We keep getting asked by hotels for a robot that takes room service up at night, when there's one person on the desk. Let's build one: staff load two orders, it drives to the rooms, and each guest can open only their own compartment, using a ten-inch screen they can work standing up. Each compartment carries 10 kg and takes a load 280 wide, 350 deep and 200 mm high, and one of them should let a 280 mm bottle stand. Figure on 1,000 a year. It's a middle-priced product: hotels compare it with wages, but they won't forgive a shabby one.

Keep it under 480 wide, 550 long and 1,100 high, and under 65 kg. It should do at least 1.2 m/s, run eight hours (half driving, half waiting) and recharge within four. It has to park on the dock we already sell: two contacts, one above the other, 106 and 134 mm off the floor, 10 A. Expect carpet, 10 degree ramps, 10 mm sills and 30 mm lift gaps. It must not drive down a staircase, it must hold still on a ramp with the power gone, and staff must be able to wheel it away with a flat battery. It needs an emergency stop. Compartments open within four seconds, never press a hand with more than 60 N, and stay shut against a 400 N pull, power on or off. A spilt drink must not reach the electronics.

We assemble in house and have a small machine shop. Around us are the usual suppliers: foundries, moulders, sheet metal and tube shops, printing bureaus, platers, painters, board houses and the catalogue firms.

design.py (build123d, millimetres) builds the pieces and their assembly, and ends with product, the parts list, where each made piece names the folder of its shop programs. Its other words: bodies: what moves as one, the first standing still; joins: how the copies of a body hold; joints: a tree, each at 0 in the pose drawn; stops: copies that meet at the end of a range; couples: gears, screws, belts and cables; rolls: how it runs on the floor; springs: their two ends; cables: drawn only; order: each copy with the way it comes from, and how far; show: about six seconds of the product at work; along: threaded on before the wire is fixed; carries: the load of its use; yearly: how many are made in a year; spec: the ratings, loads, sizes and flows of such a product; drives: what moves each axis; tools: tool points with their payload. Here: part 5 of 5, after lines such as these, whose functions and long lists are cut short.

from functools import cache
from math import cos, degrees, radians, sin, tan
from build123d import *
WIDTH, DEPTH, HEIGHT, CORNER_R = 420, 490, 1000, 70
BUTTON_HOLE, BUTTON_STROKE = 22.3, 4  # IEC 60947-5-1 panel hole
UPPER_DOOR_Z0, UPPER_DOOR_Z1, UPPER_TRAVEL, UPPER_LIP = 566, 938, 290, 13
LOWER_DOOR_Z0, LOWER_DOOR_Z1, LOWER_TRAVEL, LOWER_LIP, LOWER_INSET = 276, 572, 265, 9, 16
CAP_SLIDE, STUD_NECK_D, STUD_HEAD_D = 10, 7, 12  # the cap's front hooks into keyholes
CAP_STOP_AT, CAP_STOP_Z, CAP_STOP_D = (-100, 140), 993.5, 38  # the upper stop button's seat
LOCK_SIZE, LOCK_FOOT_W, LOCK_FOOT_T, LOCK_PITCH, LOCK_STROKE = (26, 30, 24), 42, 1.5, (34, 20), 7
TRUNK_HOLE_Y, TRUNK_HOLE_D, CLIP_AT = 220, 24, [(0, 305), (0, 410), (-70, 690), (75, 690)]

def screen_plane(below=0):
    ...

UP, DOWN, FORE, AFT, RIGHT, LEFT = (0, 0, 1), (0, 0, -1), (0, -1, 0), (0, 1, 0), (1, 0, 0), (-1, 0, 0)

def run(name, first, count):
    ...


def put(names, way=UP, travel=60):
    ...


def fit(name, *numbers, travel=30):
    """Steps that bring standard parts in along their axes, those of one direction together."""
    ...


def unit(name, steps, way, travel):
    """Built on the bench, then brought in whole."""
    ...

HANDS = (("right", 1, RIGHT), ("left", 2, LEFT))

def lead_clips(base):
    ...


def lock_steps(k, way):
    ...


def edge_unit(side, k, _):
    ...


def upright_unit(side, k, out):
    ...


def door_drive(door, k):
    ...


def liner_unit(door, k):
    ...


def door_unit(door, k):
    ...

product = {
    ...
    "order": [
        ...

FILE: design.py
        *unit("chassis top", [put("Top plate"), *fit("Power standoff"), put("Rear trim", AFT, 130), put("Front trim", UP, 15), put(lead_clips("Top plate"), DOWN, 15),
                              put(run("Body support", 1, 4)), *fit("Lower support screw"), put(["Scanner base-1", "Scanner head-1"]), *fit("Scanner screw")], UP, 60), *fit("Upper post screw"),
        put(run("Stop ring", 1, 2), UP, 20), *lock_steps(1, UP), *lock_steps(2, UP), put(run("Shoulder screw", 1, 2), UP, 140), put("Power board"), *fit("Power board screw"),
        *[step for side, k, out in HANDS for step in unit(f"{side} hanger", [put(f"Seam hanger-{k}"), *fit("Seam nut", 2 * k - 1, 2 * k)], out, 60)], *fit("Hanger screw"),
        *unit("body floor", [put("Body floor"), put("Trunk grommet", UP, 15), *[step for hand in HANDS for step in edge_unit(*hand)], *fit("Edge bracket screw")], UP, 60), put("Deck"), *fit("Deck screw"),
        *[step for hand in HANDS for step in upright_unit(*hand)], *fit("Foot screw"), *fit("Upper support screw"),
        put("Front frame", UP, 700), *fit("Frame screw"), put("Liner pad-1"),
        *unit("shelf", [put("Shelf"), *fit("Shelf nut"), put("Liner pad-2")], AFT, 400), *fit("Shelf screw"),
        *unit("roof", [put("Roof"), *fit("Roof nut"), *fit("Roof standoff"), put("Panel computer"), *fit("Panel computer screw"), put("Radio")], UP, 80), *fit("Roof screw"),
        *door_drive("lower", 1), *door_drive("upper", 2), *liner_unit("lower", 1), *liner_unit("upper", 2),
        *unit("back", [put("Back frame"), *fit("Back nut"), *fit("Back standoff"), put(run("Cable clip", 1, len(CLIP_AT)), AFT), put("Door board", AFT), *fit("Door board screw")], AFT, 80),
        *fit("Back foot screw"), *fit("Back screw"), *fit("Liner screw"),
        put("Header", FORE, 80), *fit("Header screw"), *door_unit("lower", 1), put("Lock tongue", LEFT, 30), *fit("Tongue screw"), *door_unit("upper", 2),
        *[step for side, k, _ in HANDS for step in unit(f"{side} guard", [put(f"Guard rod-{k}"), *fit("Rod screw", 2 * k)], UP, 700)], *fit("Rod screw", 1, 3),
        *[step for side, k, out in HANDS for step in unit(f"{side} side", [put(f"Side panel-{k}"), put(f"Panel stiffener-{k}", (-out[0], 0, 0), 30)], out, 100)], *fit("Side panel screw"),
        {"group": "cap", "steps": [{"put": ["Cap-1"]}, *fit("Cap insert"), put(run("Cap stud", 1, 2), DOWN, 20), put("Screen", tuple(screen_plane().z_dir), 30),
                                   put(["Stop switch-2", "Stop button-2"]), put("Stop contacts-2", DOWN),
                                   *unit("microphones", [put("Microphones"), put(run("Microphone seal", 1, 6), UP, 10)], DOWN, 90), *fit("Microphone screw")]},
        {"put": ["@cap"], "path": [[0, CAP_SLIDE, 0], [0, 0, 120]]}, *fit("Cap screw"),
        put("Rear panel", AFT), *fit("Rear panel screw", travel=50),
        *unit("base front", [put("Front shell"), put(["Right lens-1", "Left lens-1", "Oval window-1"], AFT, 40), put("Sonar", AFT, 40), put("Sensor bezel", AFT, 40), put("Corner camera", AFT, 40),
                             put(["Stop switch-1", "Stop button-1"], FORE), put("Stop contacts", AFT), put(run("Lamp board", 1, 2), AFT, 40), *fit("Corner lamp screw"), put("Light band", FORE, 130)], FORE, 300),
        *fit("Seam screw"),
        # To change the battery: the rear shell's four screws and the strap's two come out, and it slides off the floor plate with the robot standing
        *unit("battery", [put("Battery strap"), put("Battery pad", DOWN, 90), put("Battery", DOWN, 100)], AFT, 220), *fit("Strap screw"),
        *unit("base rear", [put("Rear shell"), put(run("Charging bar", 1, 2), AFT, 20), *fit("Bar screw"), put(run("Bar sleeve", 1, 4), FORE, 30), put(run("Ring lug", 1, 2), FORE, 30),
                            *fit("Bar washer"), *fit("Bar nut"), put(["Fan-1", "Dock camera-1"], FORE, 40), *fit("Fan screw"), *fit("Camera screw"),
                            put(["Main switch-1", "Charge socket-1", "Hatch-1"], AFT, 30), *fit("Socket nut"), *fit("Hatch screw")], AFT, 300),
        *fit("Shell screw"),
    ],
    "show": [
        {"light": True, "seconds": 0.2},
        {"move": {f"{side} wheel lock": LOCK_STROKE for side, _, _ in HANDS}, "seconds": 0.1},
        {"move": {"roll": 450, "scanner": 1440}, "seconds": 1.5},
        {"move": {"upper lock": LOCK_STROKE}, "seconds": 0.1},
        {"move": {"upper door": UPPER_TRAVEL}, "seconds": 1.2},
        {"move": {"upper door": 0}, "seconds": 1},
        {"move": {"upper lock": 0, "lower lock": LOCK_STROKE}, "seconds": 0.1},
        {"move": {"lower door": LOWER_TRAVEL}, "seconds": 1.1},
        {"move": {"lower door": 0}, "seconds": 1},
        {"move": {"lower lock": 0}, "seconds": 0.1},
        {"move": {"roll": 0, "scanner": 2880}, "seconds": 1.2},
    ],
    # 48 W standing and 88 W driving laden on carpet, half of the time each, from 90% of 614 Wh
    "spec": {"size": [WIDTH, DEPTH, CAP_STOP_Z + BUTTON_STROKE + 12.5], "grams": 53000, "volts": 25.6, "watts": 68, "run_hours": 8},
}
